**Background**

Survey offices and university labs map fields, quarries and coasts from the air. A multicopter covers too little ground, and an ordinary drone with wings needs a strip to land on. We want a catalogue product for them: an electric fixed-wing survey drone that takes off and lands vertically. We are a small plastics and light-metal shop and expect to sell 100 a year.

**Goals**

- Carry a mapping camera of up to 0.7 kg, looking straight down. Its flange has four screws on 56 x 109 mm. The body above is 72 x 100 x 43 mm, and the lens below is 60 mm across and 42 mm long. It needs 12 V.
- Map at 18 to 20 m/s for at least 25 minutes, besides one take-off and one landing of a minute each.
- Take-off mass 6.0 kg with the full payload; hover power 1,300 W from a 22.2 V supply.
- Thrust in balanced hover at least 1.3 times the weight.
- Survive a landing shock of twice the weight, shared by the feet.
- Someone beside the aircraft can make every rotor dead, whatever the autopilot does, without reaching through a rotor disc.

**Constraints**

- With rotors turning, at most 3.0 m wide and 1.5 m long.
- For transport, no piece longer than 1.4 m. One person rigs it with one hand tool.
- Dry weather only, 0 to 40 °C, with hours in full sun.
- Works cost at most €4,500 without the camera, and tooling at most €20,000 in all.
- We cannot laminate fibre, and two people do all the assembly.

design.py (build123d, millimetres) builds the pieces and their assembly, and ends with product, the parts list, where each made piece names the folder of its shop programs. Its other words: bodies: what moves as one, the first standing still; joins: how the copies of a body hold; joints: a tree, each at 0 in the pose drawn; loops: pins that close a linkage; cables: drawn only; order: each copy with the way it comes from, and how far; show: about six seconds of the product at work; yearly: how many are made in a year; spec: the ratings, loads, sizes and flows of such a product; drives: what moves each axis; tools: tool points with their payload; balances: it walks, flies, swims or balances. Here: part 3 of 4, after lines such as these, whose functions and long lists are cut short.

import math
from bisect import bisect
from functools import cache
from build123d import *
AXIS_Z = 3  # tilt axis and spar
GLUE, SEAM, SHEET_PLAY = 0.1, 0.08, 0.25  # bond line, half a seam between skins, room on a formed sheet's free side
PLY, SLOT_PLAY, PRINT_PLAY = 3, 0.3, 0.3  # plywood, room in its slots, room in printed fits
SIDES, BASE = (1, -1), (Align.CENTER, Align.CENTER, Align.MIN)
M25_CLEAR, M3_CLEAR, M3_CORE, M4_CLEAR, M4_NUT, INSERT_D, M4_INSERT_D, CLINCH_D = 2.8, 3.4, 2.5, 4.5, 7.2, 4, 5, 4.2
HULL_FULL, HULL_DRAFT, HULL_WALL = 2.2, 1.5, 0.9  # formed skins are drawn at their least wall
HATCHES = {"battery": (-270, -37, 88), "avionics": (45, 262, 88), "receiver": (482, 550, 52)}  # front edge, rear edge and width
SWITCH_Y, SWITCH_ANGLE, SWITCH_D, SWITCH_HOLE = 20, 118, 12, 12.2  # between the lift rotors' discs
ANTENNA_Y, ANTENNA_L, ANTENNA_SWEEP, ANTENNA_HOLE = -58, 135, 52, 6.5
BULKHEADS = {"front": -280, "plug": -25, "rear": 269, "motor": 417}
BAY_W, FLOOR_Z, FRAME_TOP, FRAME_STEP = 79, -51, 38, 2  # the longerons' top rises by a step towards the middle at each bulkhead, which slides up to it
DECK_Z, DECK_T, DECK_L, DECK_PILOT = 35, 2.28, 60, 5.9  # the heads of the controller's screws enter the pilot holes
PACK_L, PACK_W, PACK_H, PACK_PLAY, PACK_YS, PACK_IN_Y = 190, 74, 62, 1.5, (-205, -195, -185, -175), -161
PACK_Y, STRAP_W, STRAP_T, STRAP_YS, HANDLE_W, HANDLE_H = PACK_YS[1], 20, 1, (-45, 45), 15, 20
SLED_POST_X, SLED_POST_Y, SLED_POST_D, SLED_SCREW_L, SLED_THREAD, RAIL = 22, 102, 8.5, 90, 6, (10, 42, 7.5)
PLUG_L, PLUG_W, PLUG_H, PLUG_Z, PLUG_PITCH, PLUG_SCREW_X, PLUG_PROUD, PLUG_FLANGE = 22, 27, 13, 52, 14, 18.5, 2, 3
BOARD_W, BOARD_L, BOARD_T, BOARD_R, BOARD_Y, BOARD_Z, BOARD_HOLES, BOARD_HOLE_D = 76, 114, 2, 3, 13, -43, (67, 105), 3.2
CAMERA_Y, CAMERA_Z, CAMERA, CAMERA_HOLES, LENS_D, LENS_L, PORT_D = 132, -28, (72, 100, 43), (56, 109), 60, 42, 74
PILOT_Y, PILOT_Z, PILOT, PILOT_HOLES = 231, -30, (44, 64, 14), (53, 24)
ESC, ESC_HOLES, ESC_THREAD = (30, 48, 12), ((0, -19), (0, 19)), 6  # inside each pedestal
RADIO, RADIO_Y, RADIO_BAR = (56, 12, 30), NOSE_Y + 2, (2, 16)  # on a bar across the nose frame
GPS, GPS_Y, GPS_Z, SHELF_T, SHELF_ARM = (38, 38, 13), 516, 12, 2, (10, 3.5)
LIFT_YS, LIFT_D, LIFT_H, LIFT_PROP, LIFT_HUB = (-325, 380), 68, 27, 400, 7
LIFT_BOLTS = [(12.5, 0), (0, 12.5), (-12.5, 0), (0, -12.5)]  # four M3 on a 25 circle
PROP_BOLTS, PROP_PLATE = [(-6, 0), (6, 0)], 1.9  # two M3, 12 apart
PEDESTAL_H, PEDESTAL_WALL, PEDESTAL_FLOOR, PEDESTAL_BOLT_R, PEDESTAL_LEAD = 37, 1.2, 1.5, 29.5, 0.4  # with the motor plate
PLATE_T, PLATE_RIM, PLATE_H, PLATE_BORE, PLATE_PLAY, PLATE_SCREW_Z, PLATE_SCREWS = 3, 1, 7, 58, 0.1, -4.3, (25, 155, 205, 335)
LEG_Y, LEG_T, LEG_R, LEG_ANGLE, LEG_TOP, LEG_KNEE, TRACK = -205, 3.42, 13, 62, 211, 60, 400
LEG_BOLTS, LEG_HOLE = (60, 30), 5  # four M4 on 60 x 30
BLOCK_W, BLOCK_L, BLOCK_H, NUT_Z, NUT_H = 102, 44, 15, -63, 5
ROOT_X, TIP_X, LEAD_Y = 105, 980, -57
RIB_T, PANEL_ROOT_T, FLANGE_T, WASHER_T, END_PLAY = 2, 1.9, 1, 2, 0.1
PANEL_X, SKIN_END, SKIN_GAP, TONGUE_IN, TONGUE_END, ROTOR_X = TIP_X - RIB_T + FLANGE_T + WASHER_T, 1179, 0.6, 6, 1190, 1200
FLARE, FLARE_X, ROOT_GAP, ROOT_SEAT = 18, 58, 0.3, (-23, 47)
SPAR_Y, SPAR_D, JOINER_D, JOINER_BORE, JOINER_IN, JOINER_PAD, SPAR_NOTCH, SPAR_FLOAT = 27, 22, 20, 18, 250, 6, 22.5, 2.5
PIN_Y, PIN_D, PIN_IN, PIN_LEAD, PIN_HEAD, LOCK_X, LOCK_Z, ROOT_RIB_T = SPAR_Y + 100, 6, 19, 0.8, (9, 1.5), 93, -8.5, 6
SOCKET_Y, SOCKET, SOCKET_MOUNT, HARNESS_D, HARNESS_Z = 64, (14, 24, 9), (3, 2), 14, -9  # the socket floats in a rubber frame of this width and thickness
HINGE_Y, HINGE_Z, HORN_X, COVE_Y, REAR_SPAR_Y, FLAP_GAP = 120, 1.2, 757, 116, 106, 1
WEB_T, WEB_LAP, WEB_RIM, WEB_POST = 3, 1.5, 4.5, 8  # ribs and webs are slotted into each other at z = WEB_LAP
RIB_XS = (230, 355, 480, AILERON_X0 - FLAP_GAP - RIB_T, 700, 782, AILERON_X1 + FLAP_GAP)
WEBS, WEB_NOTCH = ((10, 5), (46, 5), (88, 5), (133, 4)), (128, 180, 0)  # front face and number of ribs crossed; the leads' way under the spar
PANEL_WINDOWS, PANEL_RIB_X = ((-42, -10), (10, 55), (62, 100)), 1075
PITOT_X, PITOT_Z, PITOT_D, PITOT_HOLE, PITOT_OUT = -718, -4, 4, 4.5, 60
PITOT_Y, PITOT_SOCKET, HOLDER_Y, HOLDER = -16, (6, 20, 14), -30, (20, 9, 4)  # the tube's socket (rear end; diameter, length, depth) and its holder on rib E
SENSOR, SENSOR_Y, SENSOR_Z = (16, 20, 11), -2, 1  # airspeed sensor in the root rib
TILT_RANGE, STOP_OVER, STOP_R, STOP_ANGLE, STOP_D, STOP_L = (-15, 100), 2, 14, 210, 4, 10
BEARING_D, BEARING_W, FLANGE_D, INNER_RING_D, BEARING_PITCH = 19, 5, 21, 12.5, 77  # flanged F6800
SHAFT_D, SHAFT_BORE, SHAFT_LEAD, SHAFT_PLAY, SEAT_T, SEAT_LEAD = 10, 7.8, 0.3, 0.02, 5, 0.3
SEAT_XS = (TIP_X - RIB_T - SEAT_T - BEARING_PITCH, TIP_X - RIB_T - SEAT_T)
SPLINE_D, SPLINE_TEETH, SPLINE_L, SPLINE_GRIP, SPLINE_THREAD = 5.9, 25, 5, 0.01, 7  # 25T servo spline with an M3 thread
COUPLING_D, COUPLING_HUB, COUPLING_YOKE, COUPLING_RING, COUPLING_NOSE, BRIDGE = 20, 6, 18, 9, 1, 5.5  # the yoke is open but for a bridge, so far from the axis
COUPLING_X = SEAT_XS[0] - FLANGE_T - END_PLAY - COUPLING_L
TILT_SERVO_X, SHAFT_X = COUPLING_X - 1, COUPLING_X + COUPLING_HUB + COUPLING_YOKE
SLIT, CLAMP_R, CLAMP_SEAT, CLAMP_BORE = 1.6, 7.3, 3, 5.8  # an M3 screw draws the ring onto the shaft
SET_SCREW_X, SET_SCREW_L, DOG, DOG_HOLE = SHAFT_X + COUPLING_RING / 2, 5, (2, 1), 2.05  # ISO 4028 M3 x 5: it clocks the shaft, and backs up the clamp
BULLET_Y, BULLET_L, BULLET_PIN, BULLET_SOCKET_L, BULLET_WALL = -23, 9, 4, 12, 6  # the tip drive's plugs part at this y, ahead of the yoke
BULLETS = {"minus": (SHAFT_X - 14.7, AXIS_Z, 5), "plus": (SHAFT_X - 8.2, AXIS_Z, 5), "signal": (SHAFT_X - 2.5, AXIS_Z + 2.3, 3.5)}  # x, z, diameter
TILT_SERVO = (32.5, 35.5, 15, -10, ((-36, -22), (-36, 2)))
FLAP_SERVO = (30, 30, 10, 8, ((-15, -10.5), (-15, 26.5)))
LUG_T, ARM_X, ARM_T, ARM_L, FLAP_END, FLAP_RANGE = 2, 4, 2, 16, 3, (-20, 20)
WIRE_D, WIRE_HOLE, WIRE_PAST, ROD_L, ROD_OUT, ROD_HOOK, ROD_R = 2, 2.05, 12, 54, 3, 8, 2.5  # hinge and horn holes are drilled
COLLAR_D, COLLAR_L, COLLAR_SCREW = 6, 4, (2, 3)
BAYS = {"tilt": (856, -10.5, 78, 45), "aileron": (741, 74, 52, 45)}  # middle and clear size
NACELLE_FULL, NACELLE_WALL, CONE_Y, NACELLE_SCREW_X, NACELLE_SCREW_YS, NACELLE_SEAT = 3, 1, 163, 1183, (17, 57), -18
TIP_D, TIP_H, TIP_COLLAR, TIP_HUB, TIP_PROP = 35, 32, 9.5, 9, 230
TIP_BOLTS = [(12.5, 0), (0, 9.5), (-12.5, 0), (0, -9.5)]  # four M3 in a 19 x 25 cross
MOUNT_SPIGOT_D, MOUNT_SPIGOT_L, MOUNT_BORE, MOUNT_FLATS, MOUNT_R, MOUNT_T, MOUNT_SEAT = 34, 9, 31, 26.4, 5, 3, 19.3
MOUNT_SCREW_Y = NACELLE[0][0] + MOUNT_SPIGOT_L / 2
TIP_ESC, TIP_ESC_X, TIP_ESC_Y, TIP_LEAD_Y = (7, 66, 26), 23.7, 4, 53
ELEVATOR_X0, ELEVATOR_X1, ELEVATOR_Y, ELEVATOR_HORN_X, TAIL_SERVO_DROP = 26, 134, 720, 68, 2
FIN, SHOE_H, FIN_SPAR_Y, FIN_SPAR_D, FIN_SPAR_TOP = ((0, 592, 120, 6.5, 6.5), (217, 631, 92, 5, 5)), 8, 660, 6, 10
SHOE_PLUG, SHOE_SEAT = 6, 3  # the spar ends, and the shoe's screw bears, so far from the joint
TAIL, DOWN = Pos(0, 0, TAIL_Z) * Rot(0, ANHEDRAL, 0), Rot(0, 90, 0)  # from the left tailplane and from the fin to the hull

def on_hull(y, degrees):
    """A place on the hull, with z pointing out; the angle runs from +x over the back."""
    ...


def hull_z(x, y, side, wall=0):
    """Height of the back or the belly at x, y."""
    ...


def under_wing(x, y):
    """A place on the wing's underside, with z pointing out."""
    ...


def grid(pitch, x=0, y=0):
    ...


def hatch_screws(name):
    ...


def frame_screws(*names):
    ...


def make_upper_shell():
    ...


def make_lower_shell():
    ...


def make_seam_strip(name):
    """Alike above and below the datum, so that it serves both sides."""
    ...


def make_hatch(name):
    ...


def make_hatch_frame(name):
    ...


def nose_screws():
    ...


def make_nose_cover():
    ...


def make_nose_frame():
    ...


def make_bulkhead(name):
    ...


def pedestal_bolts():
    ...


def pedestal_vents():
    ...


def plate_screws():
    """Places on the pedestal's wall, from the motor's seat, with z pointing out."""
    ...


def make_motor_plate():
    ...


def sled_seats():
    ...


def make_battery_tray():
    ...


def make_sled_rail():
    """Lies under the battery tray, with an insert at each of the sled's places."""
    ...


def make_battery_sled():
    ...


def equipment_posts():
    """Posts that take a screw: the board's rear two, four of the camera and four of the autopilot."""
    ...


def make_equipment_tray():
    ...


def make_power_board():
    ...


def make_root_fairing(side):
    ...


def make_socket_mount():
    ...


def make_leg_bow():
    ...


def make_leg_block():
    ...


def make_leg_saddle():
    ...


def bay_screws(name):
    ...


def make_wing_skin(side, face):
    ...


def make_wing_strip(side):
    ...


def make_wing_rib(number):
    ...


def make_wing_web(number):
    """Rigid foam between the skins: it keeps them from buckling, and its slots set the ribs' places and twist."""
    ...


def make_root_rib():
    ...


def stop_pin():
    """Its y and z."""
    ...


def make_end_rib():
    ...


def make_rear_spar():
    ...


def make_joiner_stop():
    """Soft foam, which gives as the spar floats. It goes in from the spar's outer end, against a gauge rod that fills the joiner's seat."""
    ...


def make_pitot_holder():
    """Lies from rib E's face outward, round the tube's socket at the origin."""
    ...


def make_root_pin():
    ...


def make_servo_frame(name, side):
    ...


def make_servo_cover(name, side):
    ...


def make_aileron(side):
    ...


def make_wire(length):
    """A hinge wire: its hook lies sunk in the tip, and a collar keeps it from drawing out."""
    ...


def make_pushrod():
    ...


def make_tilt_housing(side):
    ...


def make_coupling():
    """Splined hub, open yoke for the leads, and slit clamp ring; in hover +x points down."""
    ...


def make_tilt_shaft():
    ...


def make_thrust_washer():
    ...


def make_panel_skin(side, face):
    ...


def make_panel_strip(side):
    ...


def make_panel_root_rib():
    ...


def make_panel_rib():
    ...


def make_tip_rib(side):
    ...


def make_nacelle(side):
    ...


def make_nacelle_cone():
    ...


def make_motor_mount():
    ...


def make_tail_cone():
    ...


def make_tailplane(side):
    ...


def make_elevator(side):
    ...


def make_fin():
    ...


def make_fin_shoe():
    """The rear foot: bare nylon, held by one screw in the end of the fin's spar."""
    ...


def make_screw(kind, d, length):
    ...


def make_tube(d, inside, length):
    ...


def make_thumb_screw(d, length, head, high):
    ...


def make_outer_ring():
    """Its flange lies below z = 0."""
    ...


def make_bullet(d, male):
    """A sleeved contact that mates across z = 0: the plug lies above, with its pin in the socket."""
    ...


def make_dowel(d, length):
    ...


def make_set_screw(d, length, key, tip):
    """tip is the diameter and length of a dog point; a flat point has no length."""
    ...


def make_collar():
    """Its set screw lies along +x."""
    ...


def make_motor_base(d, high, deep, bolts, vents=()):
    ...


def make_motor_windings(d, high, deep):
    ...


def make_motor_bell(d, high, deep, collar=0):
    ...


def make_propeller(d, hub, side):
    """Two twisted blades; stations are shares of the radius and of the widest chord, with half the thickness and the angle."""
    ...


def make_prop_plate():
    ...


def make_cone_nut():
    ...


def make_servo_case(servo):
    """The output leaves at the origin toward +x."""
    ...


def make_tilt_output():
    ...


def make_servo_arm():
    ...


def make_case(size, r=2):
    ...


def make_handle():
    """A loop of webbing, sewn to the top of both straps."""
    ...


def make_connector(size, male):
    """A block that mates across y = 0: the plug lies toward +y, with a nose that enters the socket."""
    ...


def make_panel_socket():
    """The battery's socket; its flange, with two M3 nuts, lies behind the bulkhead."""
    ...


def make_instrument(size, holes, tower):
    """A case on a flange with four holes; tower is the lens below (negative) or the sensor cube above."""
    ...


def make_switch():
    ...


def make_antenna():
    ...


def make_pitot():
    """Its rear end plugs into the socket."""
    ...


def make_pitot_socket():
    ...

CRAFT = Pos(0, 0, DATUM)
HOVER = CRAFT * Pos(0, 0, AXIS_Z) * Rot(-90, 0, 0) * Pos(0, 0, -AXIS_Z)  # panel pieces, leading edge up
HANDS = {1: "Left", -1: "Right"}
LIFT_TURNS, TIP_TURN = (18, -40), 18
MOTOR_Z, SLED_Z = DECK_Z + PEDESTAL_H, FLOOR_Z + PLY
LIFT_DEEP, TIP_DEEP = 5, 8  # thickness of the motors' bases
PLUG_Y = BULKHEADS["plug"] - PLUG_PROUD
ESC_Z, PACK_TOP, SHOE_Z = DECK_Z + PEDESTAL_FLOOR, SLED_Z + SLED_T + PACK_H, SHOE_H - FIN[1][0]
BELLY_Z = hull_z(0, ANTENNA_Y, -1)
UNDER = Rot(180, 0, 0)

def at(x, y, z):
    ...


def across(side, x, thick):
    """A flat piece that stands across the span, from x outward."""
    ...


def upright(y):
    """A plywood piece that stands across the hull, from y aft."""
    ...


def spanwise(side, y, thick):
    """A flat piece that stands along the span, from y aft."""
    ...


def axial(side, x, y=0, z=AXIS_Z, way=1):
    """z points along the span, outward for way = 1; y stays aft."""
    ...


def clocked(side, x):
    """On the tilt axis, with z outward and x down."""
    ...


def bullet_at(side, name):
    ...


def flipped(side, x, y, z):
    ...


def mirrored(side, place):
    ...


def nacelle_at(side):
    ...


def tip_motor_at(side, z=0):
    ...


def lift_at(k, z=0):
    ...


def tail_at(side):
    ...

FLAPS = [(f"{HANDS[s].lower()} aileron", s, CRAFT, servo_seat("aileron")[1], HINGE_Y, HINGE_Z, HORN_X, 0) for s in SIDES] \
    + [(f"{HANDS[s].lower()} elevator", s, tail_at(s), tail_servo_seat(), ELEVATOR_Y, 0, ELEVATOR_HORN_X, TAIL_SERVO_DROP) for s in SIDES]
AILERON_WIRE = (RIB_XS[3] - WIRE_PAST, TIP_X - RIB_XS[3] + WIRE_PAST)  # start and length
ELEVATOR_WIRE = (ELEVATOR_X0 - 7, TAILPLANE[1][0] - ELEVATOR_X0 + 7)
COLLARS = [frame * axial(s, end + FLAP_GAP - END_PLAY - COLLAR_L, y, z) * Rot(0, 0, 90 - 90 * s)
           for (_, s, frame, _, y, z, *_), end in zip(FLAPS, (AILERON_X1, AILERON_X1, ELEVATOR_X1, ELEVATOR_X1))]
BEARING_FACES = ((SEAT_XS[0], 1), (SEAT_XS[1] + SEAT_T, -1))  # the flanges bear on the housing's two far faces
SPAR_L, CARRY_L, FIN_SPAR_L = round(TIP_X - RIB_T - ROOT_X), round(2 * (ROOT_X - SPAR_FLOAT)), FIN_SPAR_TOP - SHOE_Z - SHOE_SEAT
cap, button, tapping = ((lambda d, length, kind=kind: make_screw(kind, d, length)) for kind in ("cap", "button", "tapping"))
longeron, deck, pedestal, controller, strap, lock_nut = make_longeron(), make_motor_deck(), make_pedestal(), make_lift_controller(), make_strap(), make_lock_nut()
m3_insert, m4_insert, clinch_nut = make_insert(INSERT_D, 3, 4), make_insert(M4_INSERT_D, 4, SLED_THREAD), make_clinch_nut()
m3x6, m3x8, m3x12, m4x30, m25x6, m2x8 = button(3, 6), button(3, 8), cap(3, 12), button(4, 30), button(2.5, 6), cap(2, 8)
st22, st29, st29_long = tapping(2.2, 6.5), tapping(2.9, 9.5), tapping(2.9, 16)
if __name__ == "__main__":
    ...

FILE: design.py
    lift_motor = make_motor_base(LIFT_D, LIFT_H, LIFT_DEEP, LIFT_BOLTS, pedestal_vents()[1:]), make_motor_windings(LIFT_D, LIFT_H, LIFT_DEEP), make_motor_bell(LIFT_D, LIFT_H, LIFT_DEEP)
    tip_motor = make_motor_base(TIP_D, TIP_H, TIP_DEEP, TIP_BOLTS), make_motor_windings(TIP_D, TIP_H, TIP_DEEP), make_motor_bell(TIP_D, TIP_H, TIP_DEEP, TIP_COLLAR)
    rotors = [lift_at(k, LIFT_H) * Rot(0, 0, turn) for k, turn in enumerate(LIFT_TURNS)]
    ribs, webs = [make_wing_rib(n + 1) for n in range(len(RIB_XS))], [make_wing_web(n + 1) for n in range(len(WEBS))]
    inner_ring, outer_ring, collar = make_tube(INNER_RING_D, SHAFT_D, BEARING_W), make_outer_ring(), make_collar()
    keeper, flap_servo, servo_arm, pushrod = make_tube(5, WIRE_D - 0.02, 2), make_servo_case(FLAP_SERVO), make_servo_arm(), make_pushrod()
    hatch_places = [CRAFT * place for name in HATCHES for place in hatch_screws(name)]
    assembly = Compound(children=[
        CRAFT * make_upper_shell(),  # Upper shell-1
        CRAFT * make_lower_shell(),  # Lower shell-1
        *[CRAFT * flipped(s, 0, 0, 0) * make_seam_strip("front") for s in SIDES],  # Front seam strip
        *[CRAFT * flipped(s, 0, 0, 0) * make_seam_strip("rear") for s in SIDES],  # Rear seam strip
        CRAFT * make_nose_frame(),  # Nose frame-1
        CRAFT * make_nose_cover(),  # Nose cover-1
        *[CRAFT * place * st22 for place in nose_screws()],  # Nose screw
        CRAFT * make_hatch("battery"),  # Battery hatch-1
        CRAFT * make_hatch("avionics"),  # Avionics hatch-1
        CRAFT * make_hatch("receiver"),  # Receiver hatch-1
        CRAFT * make_hatch_frame("battery"),  # Battery hatch frame-1
        CRAFT * make_hatch_frame("avionics"),  # Avionics hatch frame-1
        CRAFT * make_hatch_frame("receiver"),  # Receiver hatch frame-1
        *[CRAFT * place * Pos(0, 0, SHEET_PLAY) * st22 for place in frame_screws(*HATCHES)],  # Frame screw
        *[place * Pos(0, 0, -HULL_WALL - 0.2) * m3_insert for place in hatch_places],  # Hatch insert
        hatch_places[0] * make_thumb_screw(3, 6, 16, 4),  # Hatch knob-1
        *[place * m3x6 for place in hatch_places[1:]],  # Hatch screw
        *[CRAFT * across(s, BAY_W / 2, PLY) * longeron for s in SIDES],  # Longeron
        upright(BULKHEADS["front"]) * make_bulkhead("front"),  # Front bulkhead-1
        upright(BULKHEADS["plug"]) * make_bulkhead("plug"),  # Plug bulkhead-1
        upright(BULKHEADS["rear"]) * make_bulkhead("rear"),  # Rear bulkhead-1
        upright(BULKHEADS["motor"]) * make_bulkhead("motor"),  # Motor bulkhead-1
        at(0, 0, FLOOR_Z) * make_battery_tray(),  # Battery tray-1
        at(0, 0, FLOOR_Z) * make_sled_rail(),  # Sled rail-1
        *[at(x, y, FLOOR_Z) * m4_insert for x, y in sled_seats()],  # Sled insert
        at(0, PACK_Y, SLED_Z) * make_battery_sled(),  # Battery sled-1
        at(SLED_POST_X, PACK_Y + SLED_POST_Y, FLOOR_Z - SLED_THREAD + SLED_SCREW_L) * make_thumb_screw(4, SLED_SCREW_L, 16, 9),  # Sled screw-1
        CRAFT * make_equipment_tray(),  # Equipment tray-1
        at(0, PACK_Y, PACK_TOP - PACK_H / 2) * make_case((PACK_W, PACK_L, PACK_H), 3),  # Battery-1
        *[at(0, PACK_Y + y, SLED_Z) * strap for y in STRAP_YS],  # Battery strap
        at(0, PACK_Y, PACK_TOP + STRAP_T) * make_handle(),  # Battery handle-1
        at(0, PLUG_Y, PLUG_Z) * Rot(0, 0, 180) * make_panel_socket(),  # Battery socket-1
        *[at(s * PLUG_SCREW_X, BULKHEADS["plug"], PLUG_Z) * Rot(90, 0, 0) * m3x6 for s in SIDES],  # Socket screw
        at(0, PLUG_Y, PLUG_Z) * Rot(0, 0, 180) * make_connector((PLUG_L, PLUG_W, PLUG_H), True),  # Battery plug-1
        at(0, BOARD_Y, BOARD_Z) * make_power_board(),  # Power board-1
        at(0, CAMERA_Y, CAMERA_Z) * make_instrument(CAMERA, CAMERA_HOLES, -LENS_L),  # Camera-1
        at(0, PILOT_Y, PILOT_Z) * make_instrument(PILOT, PILOT_HOLES, 20),  # Autopilot-1
        *[at(x, y, z + BOARD_T) * st29 for x, y, z in equipment_posts()],  # Equipment screw
        at(0, RADIO_Y, 0) * make_case(RADIO),  # Radio-1
        at(0, GPS_Y, GPS_Z + GPS[2] / 2) * make_case(GPS),  # Satellite receiver-1
        at(0, ANTENNA_Y, BELLY_Z) * make_antenna(),  # Antenna-1
        at(0, ANTENNA_Y, hull_z(4.5, ANTENNA_Y, -1, HULL_WALL)) * make_tube(9, 6.3, 2),  # Antenna nut-1
        CRAFT * on_hull(SWITCH_Y, SWITCH_ANGLE) * Pos(0, 0, SHEET_PLAY) * make_switch(),  # Arming switch-1
        CRAFT * on_hull(SWITCH_Y, SWITCH_ANGLE) * Pos(0, 0, -HULL_WALL - 2.4) * make_tube(15, SWITCH_D, 2),  # Switch nut-1
        *[at(0, y, ESC_Z + ESC[2] / 2) * controller for y in LIFT_YS],  # Lift controller
        *[at(x, mid + y, DECK_Z) * UNDER * m3x6 for mid in LIFT_YS for x, y in ESC_HOLES],  # Controller screw
        *[at(0, y, DECK_Z - DECK_T) * deck for y in LIFT_YS],  # Motor deck
        *[at(x, mid + y, DECK_Z - DECK_T) * UNDER * clinch_nut for mid in LIFT_YS for x, y in pedestal_bolts()],  # Deck nut
        *[lift_at(k, -PEDESTAL_H) * pedestal for k in (0, 1)],  # Pedestal
        *[at(x, mid + y, ESC_Z) * m3x6 for mid in LIFT_YS for x, y in pedestal_bolts()],  # Pedestal screw
        *[lift_at(k) * make_motor_plate() for k in (0, 1)],  # Motor plate
        *[lift_at(k) * place * m25x6 for k in (0, 1) for place in plate_screws()],  # Plate screw
        *[lift_at(k) * lift_motor[0] for k in (0, 1)],  # Lift motor base
        *[lift_at(k) * lift_motor[1] for k in (0, 1)],  # Lift motor windings
        *[place * Pos(0, 0, -LIFT_H) * lift_motor[2] for place in rotors],  # Lift motor bell
        *[lift_at(k, -PLATE_T) * Pos(x, y) * UNDER * m3x8 for k in (0, 1) for x, y in LIFT_BOLTS],  # Lift motor screw
        rotors[0] * make_propeller(LIFT_PROP, LIFT_HUB, 1),  # Front lift propeller-1
        rotors[1] * make_propeller(LIFT_PROP, LIFT_HUB, -1),  # Rear lift propeller-1
        *[place * Pos(0, 0, LIFT_HUB) * make_prop_plate() for place in rotors],  # Propeller plate
        *[place * Pos(x, y, LIFT_HUB + PROP_PLATE) * button(3, 12) for place in rotors for x, y in PROP_BOLTS],  # Propeller screw
        CRAFT * make_leg_saddle(),  # Leg saddle-1
        CRAFT * make_leg_block(),  # Leg block-1
        Pos(0, LEG_Y, 0) * make_leg_bow(),  # Leg bow-1
        *[Pos(x, y, LEG_TOP - LEG_T) * UNDER * m4x30 for x, y in grid(LEG_BOLTS, 0, LEG_Y)],  # Leg screw
        *[at(x, y, NUT_Z) * lock_nut for x, y in grid(LEG_BOLTS, 0, LEG_Y)],  # Leg nut
        CRAFT * make_tail_cone(),  # Tail cone-1
        CRAFT * DOWN * make_fin(),  # Fin-1
        CRAFT * DOWN * make_fin_shoe(),  # Fin shoe-1
        at(0, FIN_SPAR_Y, FIN_SPAR_TOP) * UNDER * make_tube(FIN_SPAR_D, INSERT_D + GLUE, FIN_SPAR_L),  # Fin spar-1
        at(0, FIN_SPAR_Y, SHOE_Z + SHOE_SEAT) * UNDER * m3_insert,  # Shoe insert-1
        at(0, FIN_SPAR_Y, SHOE_Z - SHOE_SEAT) * UNDER * button(3, 10),  # Shoe screw-1
        tail_at(1) * make_tailplane(1),  # Left tailplane-1
        tail_at(-1) * make_tailplane(-1),  # Right tailplane-1
        tail_at(1) * make_elevator(1),  # Left elevator-1
        tail_at(-1) * make_elevator(-1),  # Right elevator-1
        *[tail_at(s) * axial(s, ELEVATOR_WIRE[0], ELEVATOR_Y, 0) * make_wire(ELEVATOR_WIRE[1]) for s in SIDES],  # Elevator wire
        CRAFT * axial(1, -CARRY_L / 2, SPAR_Y) * make_tube(SPAR_D, JOINER_D + GLUE, CARRY_L),  # Carry through-1
        CRAFT * axial(1, -ROOT_X - JOINER_IN, SPAR_Y) * make_tube(JOINER_D, JOINER_BORE, 2 * (ROOT_X + JOINER_IN)),  # Wing joiner-1
        CRAFT * make_root_fairing(1),  # Left root fairing-1
        CRAFT * make_root_fairing(-1),  # Right root fairing-1
        *[at(0, SOCKET_Y, 0) * across(s, ROOT_X - ROOT_GAP - SOCKET_MOUNT[1], SOCKET_MOUNT[1]) * make_socket_mount() for s in SIDES],  # Socket mount
        *[at(s * (ROOT_X - ROOT_GAP), SOCKET_Y, 0) * Rot(0, 0, -90 * s) * make_connector(SOCKET, False) for s in SIDES],  # Wing socket
        *[at(s * ROOT_X, SOCKET_Y, 0) * Rot(0, 0, -90 * s) * make_connector(SOCKET, True) for s in SIDES],  # Wing plug
        *[CRAFT * axial(s, ROOT_X - PIN_IN, PIN_Y, 0) * make_root_pin() for s in SIDES],  # Root pin
        *[at(s * LOCK_X, PIN_Y, LOCK_Z) * UNDER * m3x12 for s in SIDES],  # Wing lock screw
        *[CRAFT * axial(s, ROOT_X, SPAR_Y) * make_tube(SPAR_D, JOINER_D + GLUE, SPAR_L) for s in SIDES],  # Spar
        *[CRAFT * axial(s, ROOT_X + JOINER_IN + END_PLAY, SPAR_Y) * make_joiner_stop() for s in SIDES],  # Joiner stop
        *[CRAFT * across(s, ROOT_X, ROOT_RIB_T) * make_root_rib() for s in SIDES],  # Root rib
        *[CRAFT * across(s, RIB_XS[0], RIB_T) * ribs[0] for s in SIDES],  # Rib A
        *[CRAFT * across(s, RIB_XS[1], RIB_T) * ribs[1] for s in SIDES],  # Rib B
        *[CRAFT * across(s, RIB_XS[2], RIB_T) * ribs[2] for s in SIDES],  # Rib C
        *[CRAFT * across(s, RIB_XS[3], RIB_T) * ribs[3] for s in SIDES],  # Rib D
        *[CRAFT * across(s, RIB_XS[4], RIB_T) * ribs[4] for s in SIDES],  # Rib E
        *[CRAFT * across(s, RIB_XS[5], RIB_T) * ribs[5] for s in SIDES],  # Rib F
        *[CRAFT * across(s, RIB_XS[6], RIB_T) * ribs[6] for s in SIDES],  # Rib G
        *[CRAFT * across(s, TIP_X - RIB_T, RIB_T) * make_end_rib() for s in SIDES],  # End rib
        *[spanwise(s, REAR_SPAR_Y, RIB_T) * make_rear_spar() for s in SIDES],  # Rear spar
        *[spanwise(s, WEBS[0][0], WEB_T) * webs[0] for s in SIDES],  # Web A
        *[spanwise(s, WEBS[1][0], WEB_T) * webs[1] for s in SIDES],  # Web B
        *[spanwise(s, WEBS[2][0], WEB_T) * webs[2] for s in SIDES],  # Web C
        *[spanwise(s, WEBS[3][0], WEB_T) * webs[3] for s in SIDES],  # Web D
        CRAFT * make_wing_strip(1),  # Left wing strip-1
        CRAFT * make_wing_strip(-1),  # Right wing strip-1
        CRAFT * make_wing_skin(1, 1),  # Left upper wing skin-1
        CRAFT * make_wing_skin(1, -1),  # Left lower wing skin-1
        CRAFT * make_wing_skin(-1, 1),  # Right upper wing skin-1
        CRAFT * make_wing_skin(-1, -1),  # Right lower wing skin-1
        CRAFT * make_aileron(1),  # Left aileron-1
        CRAFT * make_aileron(-1),  # Right aileron-1
        *[CRAFT * axial(s, AILERON_WIRE[0], HINGE_Y, HINGE_Z) * Rot(0, 0, 180) * make_wire(AILERON_WIRE[1]) for s in SIDES],  # Aileron wire
        *[place * collar for place in COLLARS],  # Wire collar
        *[place * Pos(WIRE_D / 2 + COLLAR_SCREW[1], 0, COLLAR_L / 2) * Rot(0, 90, 0) * make_set_screw(*COLLAR_SCREW, 0.9, (1.5, 0)) for place in COLLARS],  # Collar screw
        CRAFT * make_servo_frame("tilt", 1),  # Left tilt frame-1
        CRAFT * make_servo_frame("tilt", -1),  # Right tilt frame-1
        CRAFT * make_servo_frame("aileron", 1),  # Left aileron frame-1
        CRAFT * make_servo_frame("aileron", -1),  # Right aileron frame-1
        CRAFT * make_servo_cover("tilt", 1),  # Left tilt cover-1
        CRAFT * make_servo_cover("tilt", -1),  # Right tilt cover-1
        CRAFT * make_servo_cover("aileron", 1),  # Left aileron cover-1
        CRAFT * make_servo_cover("aileron", -1),  # Right aileron cover-1
        *[CRAFT * mirrored(s, under_wing(x, y)) * st22 for name in BAYS for s in SIDES for x, y in bay_screws(name)],  # Cover screw
        *[CRAFT * flipped(s, TILT_SERVO_X, 0, AXIS_Z) * make_servo_case(TILT_SERVO) for s in SIDES],  # Tilt servo
        *[clocked(s, TILT_SERVO_X) * make_tilt_output() for s in SIDES],  # Tilt servo output
        *[at(s * (TILT_SERVO_X + x), y, AXIS_Z - LUG_T / 2) * UNDER * m2x8 for s in SIDES for x, y in TILT_SERVO[4]],  # Tilt servo screw
        *[frame * flipped(s, *seat) * flap_servo for _, s, frame, seat, *_ in FLAPS],  # Surface servo
        *[frame * Pos(s * x, y, z) * Rot(0, 0, 90 - 90 * s) * servo_arm for _, s, frame, (x, y, z), *_ in FLAPS],  # Surface servo arm
        *[frame * Pos(s * (x + lx), y + ly, z - LUG_T / 2) * UNDER * st22 for _, s, frame, (x, y, z), *_ in FLAPS for lx, ly in FLAP_SERVO[4]],  # Servo screw
        *[frame * Pos(s * (horn + ROD_OUT), y, z - ARM_L) * Rot(drop, 0, 0) * flipped(s, 0, 0, 0) * pushrod for _, s, frame, _, y, z, horn, drop in FLAPS],  # Pushrod
        *[frame * axial(s, horn - ARM_T - 0.2, y, z - ARM_L, -1) * keeper for _, s, frame, seat, hy, hz, horn, _ in FLAPS for y, z in (seat[1:], (hy, hz))],  # Rod keeper
        at(-ROOT_X - SENSOR[0] / 2, SENSOR_Y, SENSOR_Z) * make_case(SENSOR, 1),  # Airspeed sensor-1
        at(PITOT_X, HOLDER_Y + HOLDER[2], PITOT_Z) * Rot(90, 0, 0) * make_pitot_holder(),  # Pitot holder-1
        at(PITOT_X, PITOT_Y, PITOT_Z) * Rot(90, 0, 0) * make_pitot_socket(),  # Pitot socket-1

        at(PITOT_X, PITOT_Y - PITOT_SOCKET[1] + PITOT_SOCKET[2], PITOT_Z) * Rot(90, 0, 0) * make_pitot(),  # Pitot tube-1
        at(0, 0, AXIS_Z) * make_tilt_housing(1),  # Left tilt housing-1
        at(0, 0, AXIS_Z) * make_tilt_housing(-1),  # Right tilt housing-1
        *[CRAFT * axial(s, x, way=inward) * outer_ring for s in SIDES for x, inward in BEARING_FACES],  # Bearing outer ring
        *[CRAFT * axial(s, x - inward * FLANGE_T, way=inward) * inner_ring for s in SIDES for x, inward in BEARING_FACES],  # Bearing inner ring
        *[CRAFT * axial(s, SEAT_XS[1], *stop_pin()) * make_dowel(STOP_D, STOP_L) for s in SIDES],  # Stop pin
        *[CRAFT * axial(s, PANEL_X - WASHER_T) * make_thrust_washer() for s in SIDES],  # Thrust washer
        *[clocked(s, COUPLING_X) * make_coupling() for s in SIDES],  # Coupling
        *[clocked(s, COUPLING_X + COUPLING_HUB) * make_screw("flanged", 3, 6) for s in SIDES],  # Hub screw
        *[at(s * SET_SCREW_X, -s * CLAMP_R, AXIS_Z - CLAMP_SEAT) * UNDER * cap(3, 8) for s in SIDES],  # Clamp screw
        *[at(s * SET_SCREW_X, 0, AXIS_Z - SHAFT_D / 2 + DOG[1] - SET_SCREW_L) * UNDER * make_set_screw(3, SET_SCREW_L, 1.5, DOG) for s in SIDES],  # Coupling screw
        *[bullet_at(s, name) * make_bullet(BULLETS[name][2], False) for s in SIDES for name in ("minus", "plus")],  # Bullet socket
        *[bullet_at(s, name) * make_bullet(BULLETS[name][2], True) for s in SIDES for name in ("minus", "plus")],  # Bullet plug
        *[bullet_at(s, "signal") * make_bullet(BULLETS["signal"][2], False) for s in SIDES],  # Signal socket
        *[bullet_at(s, "signal") * make_bullet(BULLETS["signal"][2], True) for s in SIDES],  # Signal plug
        *[CRAFT * axial(s, SHAFT_X) * make_tilt_shaft() for s in SIDES],  # Tilt shaft
        *[HOVER * across(s, PANEL_X, PANEL_ROOT_T) * make_panel_root_rib() for s in SIDES],  # Panel root rib
        *[HOVER * across(s, PANEL_RIB_X, RIB_T) * make_panel_rib() for s in SIDES],  # Panel rib
        HOVER * make_panel_strip(1),  # Left panel strip-1
        HOVER * make_panel_strip(-1),  # Right panel strip-1
        HOVER * make_tip_rib(1),  # Left tip rib-1
        HOVER * make_tip_rib(-1),  # Right tip rib-1
        *[HOVER * Pos(s * NACELLE_SCREW_X, 0, AXIS_Z + SHAFT_BORE / 2) * make_dowel(WIRE_D, 6) for s in SIDES],  # Tip pin
        HOVER * make_panel_skin(1, 1),  # Left upper panel skin-1
        HOVER * make_panel_skin(1, -1),  # Left lower panel skin-1
        HOVER * make_panel_skin(-1, 1),  # Right upper panel skin-1
        HOVER * make_panel_skin(-1, -1),  # Right lower panel skin-1
        nacelle_at(1) * make_nacelle(1),  # Left nacelle-1
        nacelle_at(-1) * make_nacelle(-1),  # Right nacelle-1
        *[nacelle_at(s) * make_nacelle_cone() for s in SIDES],  # Nacelle cone
        *[HOVER * Pos(s * NACELLE_SCREW_X, y, AXIS_Z + NACELLE_SEAT) * UNDER * st29_long for s in SIDES for y in NACELLE_SCREW_YS],  # Nacelle screw
        *[nacelle_at(s) * Pos(s * (TIP_ESC_X + TIP_ESC[0] / 2), TIP_ESC_Y, 0) * make_case(TIP_ESC) for s in SIDES],  # Tip controller
        *[tip_motor_at(s) * make_motor_mount() for s in SIDES],  # Motor mount
        *[nacelle_at(s) * Pos(0, MOUNT_SCREW_Y, way * MOUNT_SEAT) * Rot(90 - 90 * way, 0, 0) * m25x6 for s in SIDES for way in SIDES],  # Mount screw
        tip_motor_at(1) * tip_motor[0],  # Left tip motor base-1
        tip_motor_at(1) * tip_motor[1],  # Left tip motor windings-1
        tip_motor_at(1) * tip_motor[2],  # Left tip motor bell-1
        tip_motor_at(-1) * tip_motor[0],  # Right tip motor base-1
        tip_motor_at(-1) * tip_motor[1],  # Right tip motor windings-1
        tip_motor_at(-1) * tip_motor[2],  # Right tip motor bell-1
        *[tip_motor_at(s, -MOUNT_T) * Pos(x, y) * UNDER * m3x8 for s in SIDES for x, y in TIP_BOLTS],  # Tip motor screw
        tip_motor_at(1, TIP_H + TIP_COLLAR) * Rot(0, 0, TIP_TURN) * make_propeller(TIP_PROP, TIP_HUB, -1),  # Left tip propeller-1
        tip_motor_at(-1, TIP_H + TIP_COLLAR) * Rot(0, 0, TIP_TURN) * make_propeller(TIP_PROP, TIP_HUB, 1),  # Right tip propeller-1
        tip_motor_at(1, TIP_H + TIP_COLLAR + TIP_HUB) * make_cone_nut(),  # Left cone nut-1
        tip_motor_at(-1, TIP_H + TIP_COLLAR + TIP_HUB) * make_cone_nut(),  # Right cone nut-1
    ])


# ---- Product

WHITE, GREY, BLACK, ANODISED = "#eceded paint", "#c9cacc paint", "black plastic", "black anodised"
UP, BELOW, AFT, FORE = [0, 0, 1], [0, 0, -1], [0, 1, 0], [0, -1, 0]


def made(material, finish, *names):
    return {name: {"folder": name.lower().replace(" ", "_"), "material": material, "finish": finish} for name in names}


def both(*names):
    return [f"{hand} {name}" for name in names for hand in HANDS.values()]


def unit(name, material, finish, grams, *threads):
    return {"bought": name, "material": material, "finish": finish, "grams": grams, **({"threads": list(threads)} if threads else {})}


def thread(d, pitch, start, end, male=False):
    return {"male": male, "d": d, "pitch": pitch, "from": list(start), "to": list(end)}


def copies(name, first, count=1):
    return [f"{name}-{n}" for n in range(first, first + count)]


def share(name, k, count):
    """The k-th set of count copies."""
    return copies(name, (k - 1) * count + 1, count)


def point(place, x=0, y=0, z=0):
    return [round(v, 3) for v in (place * Pos(x, y, z)).position]


def way(place, x=0, y=0, z=1):
    return [round(b - a, 5) for a, b in zip(place.position, (place * Pos(x, y, z)).position)]


def put(what, source=None, travel=20, **more):
    return {"put": [what] if isinstance(what, str) else list(what), **({"from": source, "travel": travel} if source else {}), **more}


def group(name, *parts):
    return {"group": name, "steps": list(parts)}


LIFT_MOTOR, TIP_MOTOR = "brushless outrunner motor 6010, 450 KV, 22.2 V 1100 W", "brushless outrunner motor 2814, 600 KV, 22.2 V 350 W"
TILT_UNIT, FLAP_UNIT = "digital wing servo 15 mm, steel gears 300:1, magnetic sensor, 7.4 V, 2.5 N m", "digital wing servo 10 mm, metal gears, 7.4 V, 0.4 N m"
TILT_BEARING = "flanged ball bearing F6800-2RS 10 x 19 x 5"
RIBS, WEB_NAMES, HATCH_NAMES = [f"Rib {letter}" for letter in "ABCDEFG"], [f"Web {letter}" for letter in "ABCD"], [f"{name.capitalize()} hatch" for name in HATCHES]


def tip_drive(hand, screw):
    """The stud's thread is of the hand that the propeller's drag tightens."""
    motor, seat = f"{TIP_MOTOR}, {screw} M5 stud", TIP_H + TIP_COLLAR
    return {f"{hand} tip motor base": unit(motor, "aluminium 7075", ANODISED, 14, *[thread(3, 0.5, (x, y, 0), (x, y, TIP_DEEP)) for x, y in TIP_BOLTS]),
            f"{hand} tip motor windings": unit(motor, "copper on silicon steel", "copper", 46),
            f"{hand} tip motor bell": unit(motor, "aluminium and steel", ANODISED, 40, thread(5, 0.8, (0, 0, seat + 5), (0, 0, seat + TIP_HUB + 6), True)),
            f"{hand} cone nut": unit(f"propeller cone nut M5, {screw} thread", "aluminium", "aluminium", 2, thread(5, 0.8, (0, 0, 0), (0, 0, 7.5)))}


pieces = {
    **made("ASA", WHITE, "Upper shell", "Lower shell", *both("upper wing skin", "lower wing skin")),
    **made("ASA", GREY, *both("upper panel skin", "lower panel skin")),
    **made("ASA", "white plastic", *RIBS, "Rear spar", "Panel rib", "Front seam strip", "Rear seam strip", *both("wing strip", "panel strip")),
    **made("ASA", BLACK, "End rib"),
    **made("foam", "light grey plastic", *WEB_NAMES, "Joiner stop"),
    **made("PA12", WHITE, "Nose cover", *HATCH_NAMES, "Tail cone", "Fin", *both("root fairing", "tailplane", "elevator", "aileron", "tilt cover", "aileron cover")),
    **made("PA12", GREY, "Nacelle cone", *both("nacelle")),
    **made("PA12", "light grey plastic", "Nose frame", *[f"{name} frame" for name in HATCH_NAMES], "Equipment tray", "Battery sled", "Sled rail", "Leg saddle", *both("tilt frame", "aileron frame", "tip rib")),
    **made("PA12", "white plastic", "Fin shoe"),
    **made("PA12", BLACK, "Leg block"),
    **made("plywood", "plywood", "Longeron", *[f"{name.capitalize()} bulkhead" for name in BULKHEADS], "Battery tray", "Root rib", "Pitot holder"),
    **made("aluminium 6061-T6", ANODISED, "Pedestal", "Motor plate", "Motor mount", "Propeller plate"),
    **made("aluminium 6061-T6", "anodised aluminium", "Leg bow", "Motor deck"),
    **made("aluminium 7075-T6", ANODISED, "Panel root rib"),
    **made("aluminium 7075-T6", "anodised aluminium", "Tilt shaft", "Coupling", "Root pin", *both("tilt housing")),
    **made("rubber EPDM", "black rubber", "Socket mount"),
    **made("stainless steel 304", "stainless steel", "Pushrod", "Aileron wire", "Elevator wire"),
    **made("PTFE", "white plastic", "Thrust washer"),
    **made("FR4", "green", "Power board"),
    # The tubes' bores of 20 and 4 are drawn 0.1 larger, as sold for telescoping
    "Spar": unit(f"carbon fibre tube 22 x 20 x {SPAR_L}", "carbon fibre", BLACK, 86),
    "Carry through": unit(f"carbon fibre tube 22 x 20 x {CARRY_L}", "carbon fibre", BLACK, 20),
    "Wing joiner": unit("carbon fibre tube 20 x 18 x 710", "carbon fibre", BLACK, 66),
    "Fin spar": unit(f"carbon fibre tube 6 x 4 x {FIN_SPAR_L}", "carbon fibre", BLACK, 5),
    "Lift motor base": unit(LIFT_MOTOR, "aluminium 7075", ANODISED, 30, *[thread(3, 0.5, (x, y, 0), (x, y, LIFT_DEEP)) for x, y in LIFT_BOLTS]),
    "Lift motor windings": unit(LIFT_MOTOR, "copper on silicon steel", "copper", 90),
    "Lift motor bell": unit(LIFT_MOTOR, "aluminium and steel", ANODISED, 75, *[thread(3, 0.5, (x, y, LIFT_H), (x, y, LIFT_H - 4)) for x, y in PROP_BOLTS]),
    **tip_drive("Left", "left-hand"), **tip_drive("Right", "right-hand"),
    "Front lift propeller": unit("carbon propeller 16 x 5.4, anticlockwise", "carbon fibre", "dark grey plastic", 28),
    "Rear lift propeller": unit("carbon propeller 16 x 5.4, clockwise", "carbon fibre", "dark grey plastic", 28),
    "Left tip propeller": unit("propeller 9 x 6, clockwise", "PA6-GF30", "dark grey plastic", 14),
    "Right tip propeller": unit("propeller 9 x 6, anticlockwise", "PA6-GF30", "dark grey plastic", 14),
    "Lift controller": unit("brushless speed controller 6S 60 A, potted, with brake and opto-isolated input", "aluminium", ANODISED, 54, *[thread(3, 0.5, (x, y, -ESC[2] / 2), (x, y, ESC_THREAD - ESC[2] / 2)) for x, y in ESC_HOLES]),
    "Tip controller": unit("brushless speed controller 6S 25 A, opto-isolated input", "PVC", "white plastic", 22),
    "Tilt servo": unit(TILT_UNIT, "aluminium", ANODISED, 39),
    "Tilt servo output": unit(TILT_UNIT, "steel", "steel", 3, thread(3, 0.5, (0, 0, SPLINE_L + 1), (0, 0, SPLINE_L + 1 - SPLINE_THREAD))),
    "Surface servo": unit(FLAP_UNIT, "aluminium", ANODISED, 18),
    "Surface servo arm": unit(FLAP_UNIT, "PA6-GF30", "white plastic", 2),
    "Rod keeper": unit("push-on retaining clip for 2 mm wire", "stainless spring steel 301", "stainless steel", 0.1),
    "Wire collar": unit("collar for 2 mm wire, 6 x 4, tapped M2", "brass", "nickel", 0.8, thread(2, 0.4, (WIRE_D / 2, 0, COLLAR_L / 2), (COLLAR_D / 2, 0, COLLAR_L / 2))),
    "Battery": unit("lithium polymer battery pack 6S 22.2 V 14 Ah, with 150 A fuse, protection board and thermistor", "PVC", "blue plastic", 1900),
    "Battery strap": {**unit("hook and loop battery strap 20 x 350", "fabric", "black fabric", 6), "flexible": True},
    "Battery handle": {**unit("webbing 15 x 130", "fabric", "black fabric", 2), "flexible": True},
    "Sled screw": unit(f"knurled thumb screw M4 x {SLED_SCREW_L}", "stainless steel 304", BLACK, 9, thread(4, 0.7, (0, 0, 15 - SLED_SCREW_L), (0, 0, -SLED_SCREW_L), True)),
    "Hatch knob": unit("captive knurled screw M3 x 6", "aluminium", "red anodised", 2, thread(3, 0.5, (0, 0, 0), (0, 0, -6), True)),  # its retaining ring is left out
    "Battery socket": unit("keyed anti-spark panel socket with two 8 mm contacts, 180 A peak", "PA6", BLACK, 16,
                           *[thread(3, 0.5, (s * PLUG_SCREW_X, -PLUG_PROUD - PLY, 0), (s * PLUG_SCREW_X, -PLUG_PROUD - PLY - PLUG_FLANGE, 0)) for s in SIDES]),
    "Battery plug": unit("keyed plug with two 8 mm contacts, 180 A peak", "PA6", BLACK, 13),
    "Wing socket": unit("wing socket, 2 x 30 A and 12 x 3 A contacts", "PBT-GF30", "green plastic", 4),
    "Wing plug": unit("wing plug, 2 x 30 A and 12 x 3 A contacts", "PBT-GF30", "green plastic", 4),
    "Bullet socket": unit("sleeved bullet socket 3.5 mm, 30 A", "brass", BLACK, 0.8),
    "Bullet plug": unit("sleeved bullet plug 3.5 mm, 30 A", "brass", BLACK, 0.8),
    "Signal socket": unit("round two-pole signal socket 3.5 mm", "PBT-GF30", "grey plastic", 0.3),
    "Signal plug": unit("round two-pole signal plug 3.5 mm", "PBT-GF30", "grey plastic", 0.3),
    "Camera": unit("mapping camera with 35 mm lens, 12 V 8 W", "magnesium", BLACK, 480),
    "Autopilot": unit("autopilot with two inertial units and barometer, 5 V 3 W", "aluminium", ANODISED, 70),
    "Radio": unit("command and telemetry radio 868 MHz, 5 V 2 W", "aluminium", "aluminium", 28),
    "Satellite receiver": unit("satellite receiver with compass, 5 V 0.5 W", "ABS", BLACK, 22),
    "Airspeed sensor": unit("airspeed sensor, 5 V 0.1 W", "ABS", BLACK, 5),
    "Pitot tube": unit("plug-in pitot-static tube 4 x 95", "aluminium", "dark grey anodised", 3),
    "Pitot socket": unit("socket 6 x 20 for a plug-in pitot-static tube, with O-rings and two hose nipples", "aluminium", "aluminium", 1),
    "Antenna": unit("whip antenna 868 MHz with SMA panel socket", "TPE", "black rubber", 14, thread(6.3, 0.7, (0, 0, 0), (0, 0, 7), True)),
    "Antenna nut": unit("SMA panel nut 1/4-36", "brass", "brass", 0.6, thread(6.3, 0.7, (0, 0, 0), (0, 0, 2))),
    "Arming switch": unit("sealed latching push switch 12 mm, 36 V 1 A", "PA6", "red plastic", 5, thread(SWITCH_D, 0.75, (0, 0, 0), (0, 0, -10), True)),
    "Switch nut": unit("ring nut M12 x 0.75", "brass", "nickel", 1, thread(SWITCH_D, 0.75, (0, 0, 0), (0, 0, 2))),
    "Bearing outer ring": unit(TILT_BEARING, "bearing steel 100Cr6", "steel", 4), "Bearing inner ring": unit(TILT_BEARING, "bearing steel 100Cr6", "steel", 2),
    "Coupling screw": unit("set screw with dog point ISO 4028 M3 x 5, 45H", "alloy steel", "blackened steel", 0.2, thread(3, 0.5, (0, 0, 0), (0, 0, DOG[1] - SET_SCREW_L), True)),
    "Stop pin": unit("hardened dowel pin ISO 8734 4 x 10", "bearing steel 100Cr6", "steel", 1),
    "Hub screw": unit("flanged button head screw ISO 7380-2 M3 x 6", "alloy steel", "steel", 0.6, thread(3, 0.5, (0, 0, 0), (0, 0, -6), True)),
    **{name: {"bought": size, "finish": "blackened steel"} for name, size in (("Nacelle screw", "TAPPING 2.9x16"), ("Frame screw", "TAPPING 2.2x6.5"), ("Plate screw", "ISO7380 M2.5x6"))},
    **{name: {"bought": size} for size, names in {
        "TAPPING 2.2x6.5": ("Nose screw", "Cover screw", "Servo screw"), "TAPPING 2.9x9.5": ("Equipment screw",), "INSERT M3x4": ("Hatch insert", "Shoe insert"), "INSERT M4x6": ("Sled insert",),
        "ISO7380 M2.5x6": ("Mount screw",), "ISO7380 M3x6": ("Hatch screw", "Socket screw", "Controller screw", "Pedestal screw"), "ISO7380 M3x8": ("Lift motor screw", "Tip motor screw"),
        "ISO7380 M3x10": ("Shoe screw",), "ISO7380 M3x12": ("Propeller screw",), "ISO7380 M4x30": ("Leg screw",),
        "ISO4762 M2x8": ("Tilt servo screw",), "ISO4762 M3x8": ("Clamp screw",), "ISO4762 M3x12": ("Wing lock screw",),
        "ISO4026 M2x3": ("Collar screw",), "ISO10511 M4": ("Leg nut",), "CLINCH M3": ("Deck nut",), "ISO2338 2x6": ("Tip pin",)}.items() for name in names},
}

# Screws in metal take medium threadlocker; those of hatches and wing locks, which are undone in the field, have a nylon patch
bodies, joints, drives, loops, joins = {"airframe": []}, [], [], [], []


def join(how, first, *others):
    joins.extend([first, other, how] for other in others)


def hinge(name, on, where, axis, members, **more):
    bodies[name] = members
    joints.append({"name": name, "type": "hinge", "on": on, "moves": name, "at": where, "axis": axis, **more})


def drive(joint, fixed, moving, rated, peak, speed):
    drives.append({"joint": joint, "by": [fixed, moving], "rated": rated, "peak": peak, "speed": speed, "brake": False})


def fit_servo(k, source):
    """Steps that screw surface servo k into its seat."""
    return [put([f"Surface servo-{k}", f"Surface servo arm-{k}"], source, 30), put(share("Servo screw", k, 2), source)]


def fit_surface(k, name, wire, outward, travel, below):
    """Steps that hang control surface k on its wire."""
    return [put(name, AFT, 80), put(f"Wire collar-{k}", below), put(wire, outward, travel), put(f"Collar screw-{k}", below)]


def fit_pushrod(k, outward):
    return [put(f"Pushrod-{k}", outward, 12), put(share("Rod keeper", k, 2), [-v for v in outward], 5)]


# Fuselage
LONGERONS, SHELLS, FRAMES = copies("Longeron", 1, 2), ["Upper shell-1", "Lower shell-1"], [f"{name.capitalize()} bulkhead-1" for name in BULKHEADS]
SEAM_STRIPS, LEG_NUTS = [*copies("Front seam strip", 1, 2), *copies("Rear seam strip", 1, 2)], copies("Leg nut", 1, 4)
for member in LONGERONS:
    join("glue", member, *FRAMES, "Nose frame-1", "Battery tray-1", "Equipment tray-1", *copies("Motor deck", 1, 2), "Carry through-1")
for member in SHELLS:
    join("glue", member, *FRAMES, *SEAM_STRIPS, "Nose frame-1", "Tail cone-1", "Left root fairing-1", "Right root fairing-1")
join("glue", "Upper shell-1", "Lower shell-1", *[f"{name} frame-1" for name in HATCH_NAMES])
join("glue", "Leg saddle-1", "Lower shell-1", "Battery tray-1", *LONGERONS, *LEG_NUTS)
join("glue", "Battery tray-1", "Sled rail-1")
join("press", "Battery socket-1", "Battery plug-1")  # plugged by hand and held by its sprung contacts
join("glue", "Nose frame-1", "Radio-1")  # by double-sided tape
join("glue", "Tail cone-1", "Satellite receiver-1")  # by double-sided tape
join("glue", "Tail cone-1", "Fin-1", "Fin spar-1", "Left tailplane-1", "Right tailplane-1")
join("glue", "Fin spar-1", "Fin-1", "Shoe insert-1")
for member, inserts in (("Battery hatch frame-1", ["Hatch insert-1"]), ("Avionics hatch frame-1", copies("Hatch insert", 2, 4)),
                        ("Receiver hatch frame-1", copies("Hatch insert", 6, 4)), ("Sled rail-1", copies("Sled insert", 1, 4))):
    join("press", member, *inserts)  # knurled and set hot
for member in copies("Battery strap", 1, 2):
    join("tie", member, "Battery-1", "Battery sled-1")  # drawn tight and closed by hook and loop
    join("sew", member, "Battery handle-1")
hatch_ways = [way(place) for name in HATCHES for place in hatch_screws(name)]
switch_way = way(on_hull(SWITCH_Y, SWITCH_ANGLE))
order = [
    *[group(f"deck {k}", put(f"Motor deck-{k}"), put(share("Deck nut", k, 4), BELOW, 5)) for k in (1, 2)],
    put("Longeron-1"), *[put(name, [-1, 0, 0]) for name in ("Equipment tray-1", "Battery tray-1", "@deck 1", "@deck 2", "Longeron-2")],
    put("Plug bulkhead-1", FORE, 350), put("Front bulkhead-1", FORE, 100), put("Rear bulkhead-1", AFT, 160), put("Motor bulkhead-1", AFT), put("Nose frame-1", FORE),
    group("rail", put("Sled rail-1"), put(copies("Sled insert", 1, 4), UP, 10)), put("@rail", BELOW), put(SEAM_STRIPS[::2], [1, 0, 0]), put(SEAM_STRIPS[1::2], [-1, 0, 0]),
    group("saddle", put("Leg saddle-1"), *[put(nut, path=[[-0.4 * x, 0, 0], [0, 0, 20]]) for nut, (x, _) in zip(LEG_NUTS, grid(LEG_BOLTS))]),
    put("@saddle", BELOW), put("Lower shell-1", BELOW, 100), put("Tail cone-1", UP, 70),
    group("back", put("Upper shell-1"), put([f"{name} frame-1" for name in HATCH_NAMES], BELOW, 80), *[put(f"Frame screw-{n}", way(place), 10) for n, place in enumerate(frame_screws(*HATCHES), 1)],
          *[put(f"Hatch insert-{n}", w) for n, w in enumerate(hatch_ways, 1)], put("Arming switch-1", switch_way, 25), put("Switch nut-1", [-v for v in switch_way])),
    put("@back", UP, 120), put("Carry through-1", [1, 0, 0], 220),
    put("Leg block-1", BELOW), put("Leg bow-1", BELOW), put(copies("Leg screw", 1, 4), BELOW, 35),
    put("Fin spar-1", BELOW, 40), put("Shoe insert-1", BELOW, 10), put("Fin-1", BELOW, 220), put("Fin shoe-1", BELOW), put("Shoe screw-1", BELOW),
    # From here on the hull is shut: what goes in by a hatch, the nose or a pedestal's hole comes out the same way
    put("Antenna-1", BELOW), put("Antenna nut-1", UP, 160),
    # Board and battery socket are soldered to their leads on the bench; both go in by the battery hatch, and the leads stay ahead of the carry-through
    put("Power board-1", path=[[0, 3.5, 0], [0, 0, 8], [0, -135, 0], [0, 0, 130]]), put(copies("Equipment screw", 1, 2), UP, 130),
    put("Battery socket-1", path=[[0, 8, 0], [0, 0, -25], [0, -70, 0], [0, 0, 70]]), put(copies("Socket screw", 1, 2), path=[[0, -40, 0], [0, 0, 40]]),
    put("Autopilot-1", path=[[0, 0, 5], [0, -40, 0], [0, 0, 110]]), put(copies("Equipment screw", 7, 4), UP, 120),
    put("Radio-1", FORE, 30), put("Satellite receiver-1", UP, 60)]
for k, end in enumerate(("front", "rear"), 1):
    hinge(f"{end} rotor", "airframe", point(lift_at(k - 1)), UP,
          [f"Lift motor bell-{k}", f"{end.capitalize()} lift propeller-1", f"Propeller plate-{k}", *share("Propeller screw", k, 2)])
    drive(f"{end} rotor", f"Lift motor base-{k}", f"Lift motor bell-{k}", 0.7, 1.0, 49800)
    join("press", f"Motor deck-{k}", *share("Deck nut", k, 4))
    order += [group(f"{end} pedestal", put(f"Pedestal-{k}"), put(f"Lift controller-{k}", UP, 40), put(share("Controller screw", k, 2), BELOW)),
              put(f"@{end} pedestal", UP, 45), put(share("Pedestal screw", k, 4), UP, 45),
              group(f"{end} lift drive", put([f"Lift motor {part}-{k}" for part in ("base", "windings", "bell")]), put(f"Motor plate-{k}", BELOW), put(share("Lift motor screw", k, 4), BELOW)),
              put(f"@{end} lift drive", UP), *[put(name, way(place), 10) for name, place in zip(share("Plate screw", k, 4), plate_screws())]]

# Tail, wings and panels, left and then right
for k, side in enumerate(SIDES, 1):
    hand, low, out, inward = HANDS[side], HANDS[side].lower(), [side, 0, 0], [-side, 0, 0]
    skins, panel_skins = ([f"{hand} {face} {part} skin-1" for face in ("upper", "lower")] for part in ("wing", "panel"))
    ribs, webs, frames = [f"{name}-{k}" for name in RIBS], [f"{name}-{k}" for name in WEB_NAMES], [f"{hand} {name} frame-1" for name in BAYS]
    housing, strip, panel_strip = f"{hand} tilt housing-1", f"{hand} wing strip-1", f"{hand} panel strip-1"
    panel_ribs = [f"Panel root rib-{k}", f"Panel rib-{k}", f"{hand} tip rib-1"]
    motor = [f"{hand} tip motor {part}-1" for part in ("base", "windings", "bell")]
    rings = list(zip(share("Bearing outer ring", k, 2), share("Bearing inner ring", k, 2)))
    sockets, plugs = ([*share(f"Bullet {half}", k, 2), f"Signal {half}-{k}"] for half in ("socket", "plug"))
    hinge(f"{low} tilt", "airframe", point(CRAFT, side * TIP_X, 0, AXIS_Z), [1, 0, 0], [
        *[f"{name}-{k}" for name in ("Tilt shaft", "Tilt servo output", "Coupling", "Hub screw", "Clamp screw", "Coupling screw", "Thrust washer", "Tip pin", "Nacelle cone", "Tip controller", "Motor mount")],
        *motor[:2], *panel_ribs, panel_strip, *panel_skins, f"{hand} nacelle-1", *share("Bearing inner ring", k, 2), *share("Nacelle screw", k, 2), *share("Mount screw", k, 2),
        *share("Tip motor screw", k, 4)], range=list(TILT_RANGE))
    drive(f"{low} tilt", f"Tilt servo-{k}", f"Tilt servo output-{k}", 0.9, 2.5, 300)
    hinge(f"{low} tip rotor", f"{low} tilt", point(tip_motor_at(side)), UP, [motor[2], f"{hand} tip propeller-1", f"{hand} cone nut-1"])
    drive(f"{low} tip rotor", motor[0], motor[2], 0.2, 0.25, 72000)
    join("glue", f"{hand} root fairing-1", "Carry through-1", f"Socket mount-{k}")
    join("glue", f"Socket mount-{k}", f"Wing socket-{k}")
    join("glue", f"Spar-{k}", f"Joiner stop-{k}", housing)
    join("glue", f"Root rib-{k}", f"Root pin-{k}", f"Wing plug-{k}", *webs)
    join("glue", f"Rear spar-{k}", *ribs[3:])
    join("glue", housing, f"End rib-{k}", f"Stop pin-{k}")
    join("glue", frames[0], *sockets)
    join("glue", skins[0], skins[1])
    join("glue", panel_skins[0], panel_skins[1])
    for member, (_, crossed) in zip(webs, WEBS):
        join("glue", member, *ribs[:crossed])
    for member in skins:
        join("glue", member, f"Root rib-{k}", *ribs, *webs, strip, f"End rib-{k}", f"Rear spar-{k}", *frames)
    for member in panel_skins:
        join("glue", member, *panel_ribs, panel_strip)
    join("glue", f"Tilt shaft-{k}", *panel_ribs[::2])
    for outer, inner in rings:
        join("press", housing, outer)
        join("press", f"Tilt shaft-{k}", inner)  # a push fit, so that the panel draws out once the coupling's two screws are undone
    for socket, plug in zip(sockets, plugs):
        join("press", socket, plug)  # plugged by hand
    join("press", f"Coupling-{k}", f"Tilt servo output-{k}")  # drawn onto the spline by the hub screw
    join("clamp", f"Coupling-{k}", f"Tilt shaft-{k}")
    join("glue", f"Tip pin-{k}", f"{hand} tip rib-1")
    join("glue", f"{hand} nacelle-1", f"Nacelle cone-{k}")
    join("glue", f"{hand} nacelle-1", f"Tip controller-{k}")  # by double-sided tape
    if side < 0:
        join("glue", "Pitot holder-1", ribs[4], "Pitot socket-1")  # the hoses go on before the skins close
        join("press", "Pitot socket-1", "Pitot tube-1")  # held by the socket's O-rings, and drawn out for transport
        join("glue", "Airspeed sensor-1", f"Root rib-{k}")  # by a bead of silicone that peels off
    tail_out, tail_down = way(tail_at(side), side, 0, 0), way(tail_at(side), z=-1)
    cover_screws = {name: [put(f"Cover screw-{n}", way(mirrored(side, under_wing(*spot))), 10) for n, spot in enumerate(bay_screws(name), 8 * bay + 4 * k - 3)] for bay, name in enumerate(BAYS)}
    order += [
        group(f"{low} fairing", put(f"{hand} root fairing-1"), put(f"Socket mount-{k}", out), put(f"Wing socket-{k}", out)), put(f"@{low} fairing", out, 45),
        group(f"{low} tail", put(f"{hand} tailplane-1"), *fit_surface(k + 2, f"{hand} elevator-1", f"Elevator wire-{k}", tail_out, 130, tail_down), *fit_servo(k + 2, tail_down), *fit_pushrod(k + 2, tail_out)),
        put(f"@{low} tail", tail_out, 35),
        group(f"{low} tilt frame", put(frames[0]), put(sockets, FORE)),
        group(f"{low} tilt drive", put([f"Tilt servo-{k}", f"Tilt servo output-{k}"]), put(f"Coupling-{k}", out, 10), put(f"Hub screw-{k}", out, 40)),
        group(f"{low} tip drive", put(motor), put(f"Motor mount-{k}", BELOW), put(share("Tip motor screw", k, 4), BELOW, 30)),
        group(f"{low} panel", put(f"Tilt shaft-{k}"), put(panel_ribs[0], inward, 105), put(panel_ribs[1], out, 120), put(panel_ribs[2], out), put(f"Tip pin-{k}", AFT, 12), put(panel_strip, UP),
              put(panel_skins[0], AFT), put(panel_skins[1], FORE), put(f"{hand} nacelle-1", out), put(share("Nacelle screw", k, 2), FORE), put(f"Tip controller-{k}", out),
              put(f"Nacelle cone-{k}", BELOW), put(f"@{low} tip drive", UP), put(f"Mount screw-{2 * k - 1}", AFT), put(f"Mount screw-{2 * k}", FORE), put(f"Thrust washer-{k}", inward, 105)),
        group(f"{low} wing", put(f"Spar-{k}"), put(f"Joiner stop-{k}", out, 630), put(f"Root rib-{k}", inward, 10), put([f"Root pin-{k}", f"Wing plug-{k}"], out, 30),
              *[put(name, out, TIP_X - x) for name, x in zip(ribs[:6], RIB_XS)], put(webs, UP, 35), put(housing, out, 165), put(ribs[6], AFT),
              put(f"Rear spar-{k}", AFT, 70), put(f"End rib-{k}", out), put(f"Stop pin-{k}", out, 12), put(strip, FORE),
              *([put("Pitot holder-1", UP), put("Pitot socket-1", AFT, 21), put("Airspeed sensor-1", inward)] if side < 0 else []),
              put(skins[0], UP, 30), put(f"@{low} tilt frame", BELOW, 35), put(frames[1], BELOW, 35), put(skins[1], BELOW, 30), *([put("Pitot tube-1", FORE, 40)] if side < 0 else []),
              *fit_surface(k, f"{hand} aileron-1", f"Aileron wire-{k}", out, 390, BELOW), *fit_servo(k, BELOW), put(f"{hand} aileron cover-1", BELOW), *cover_screws["aileron"], *fit_pushrod(k, out),
              put(rings[0], path=[[-6 * side, 0, 0], [0, 0, -30]]), put(rings[1], out, 8), put(f"@{low} tilt drive", BELOW, 35), put(share("Tilt servo screw", k, 2), BELOW),
              put(f"@{low} panel", out, 105), put([f"Coupling screw-{k}", f"Clamp screw-{k}"], BELOW), put(plugs, path=[[0, BULLET_PIN + 0.5, 0], [0, 0, -30]]),
              put(f"{hand} tilt cover-1", BELOW), *cover_screws["tilt"])]

# Each surface is the far side of a parallelogram: servo arm, pushrod, horn
for k, (name, side, frame, (x, y, z), hinge_y, hinge_z, horn, _) in enumerate(FLAPS, 1):
    span = way(frame, 1, 0, 0)
    hinge(f"{name} servo", "airframe", point(frame, side * x, y, z), span, [f"Surface servo arm-{k}"], range=list(FLAP_RANGE))
    hinge(f"{name} rod", f"{name} servo", point(frame, side * (horn - ARM_T / 2), y, z - ARM_L), span, [f"Pushrod-{k}", *share("Rod keeper", k, 2)])
    hinge(name, "airframe", point(frame, side * horn, hinge_y, hinge_z), span, [f"{name.capitalize()}-1"])
    loops.append({"between": [f"{name} rod", name], "at": point(frame, side * (horn - ARM_T / 2), hinge_y, hinge_z - ARM_L), "axis": span})
    drive(f"{name} servo", f"Surface servo-{k}", f"Surface servo arm-{k}", 0.15, 0.4, 400)
    join("clamp", f"Pushrod-{k}", *share("Rod keeper", k, 2))
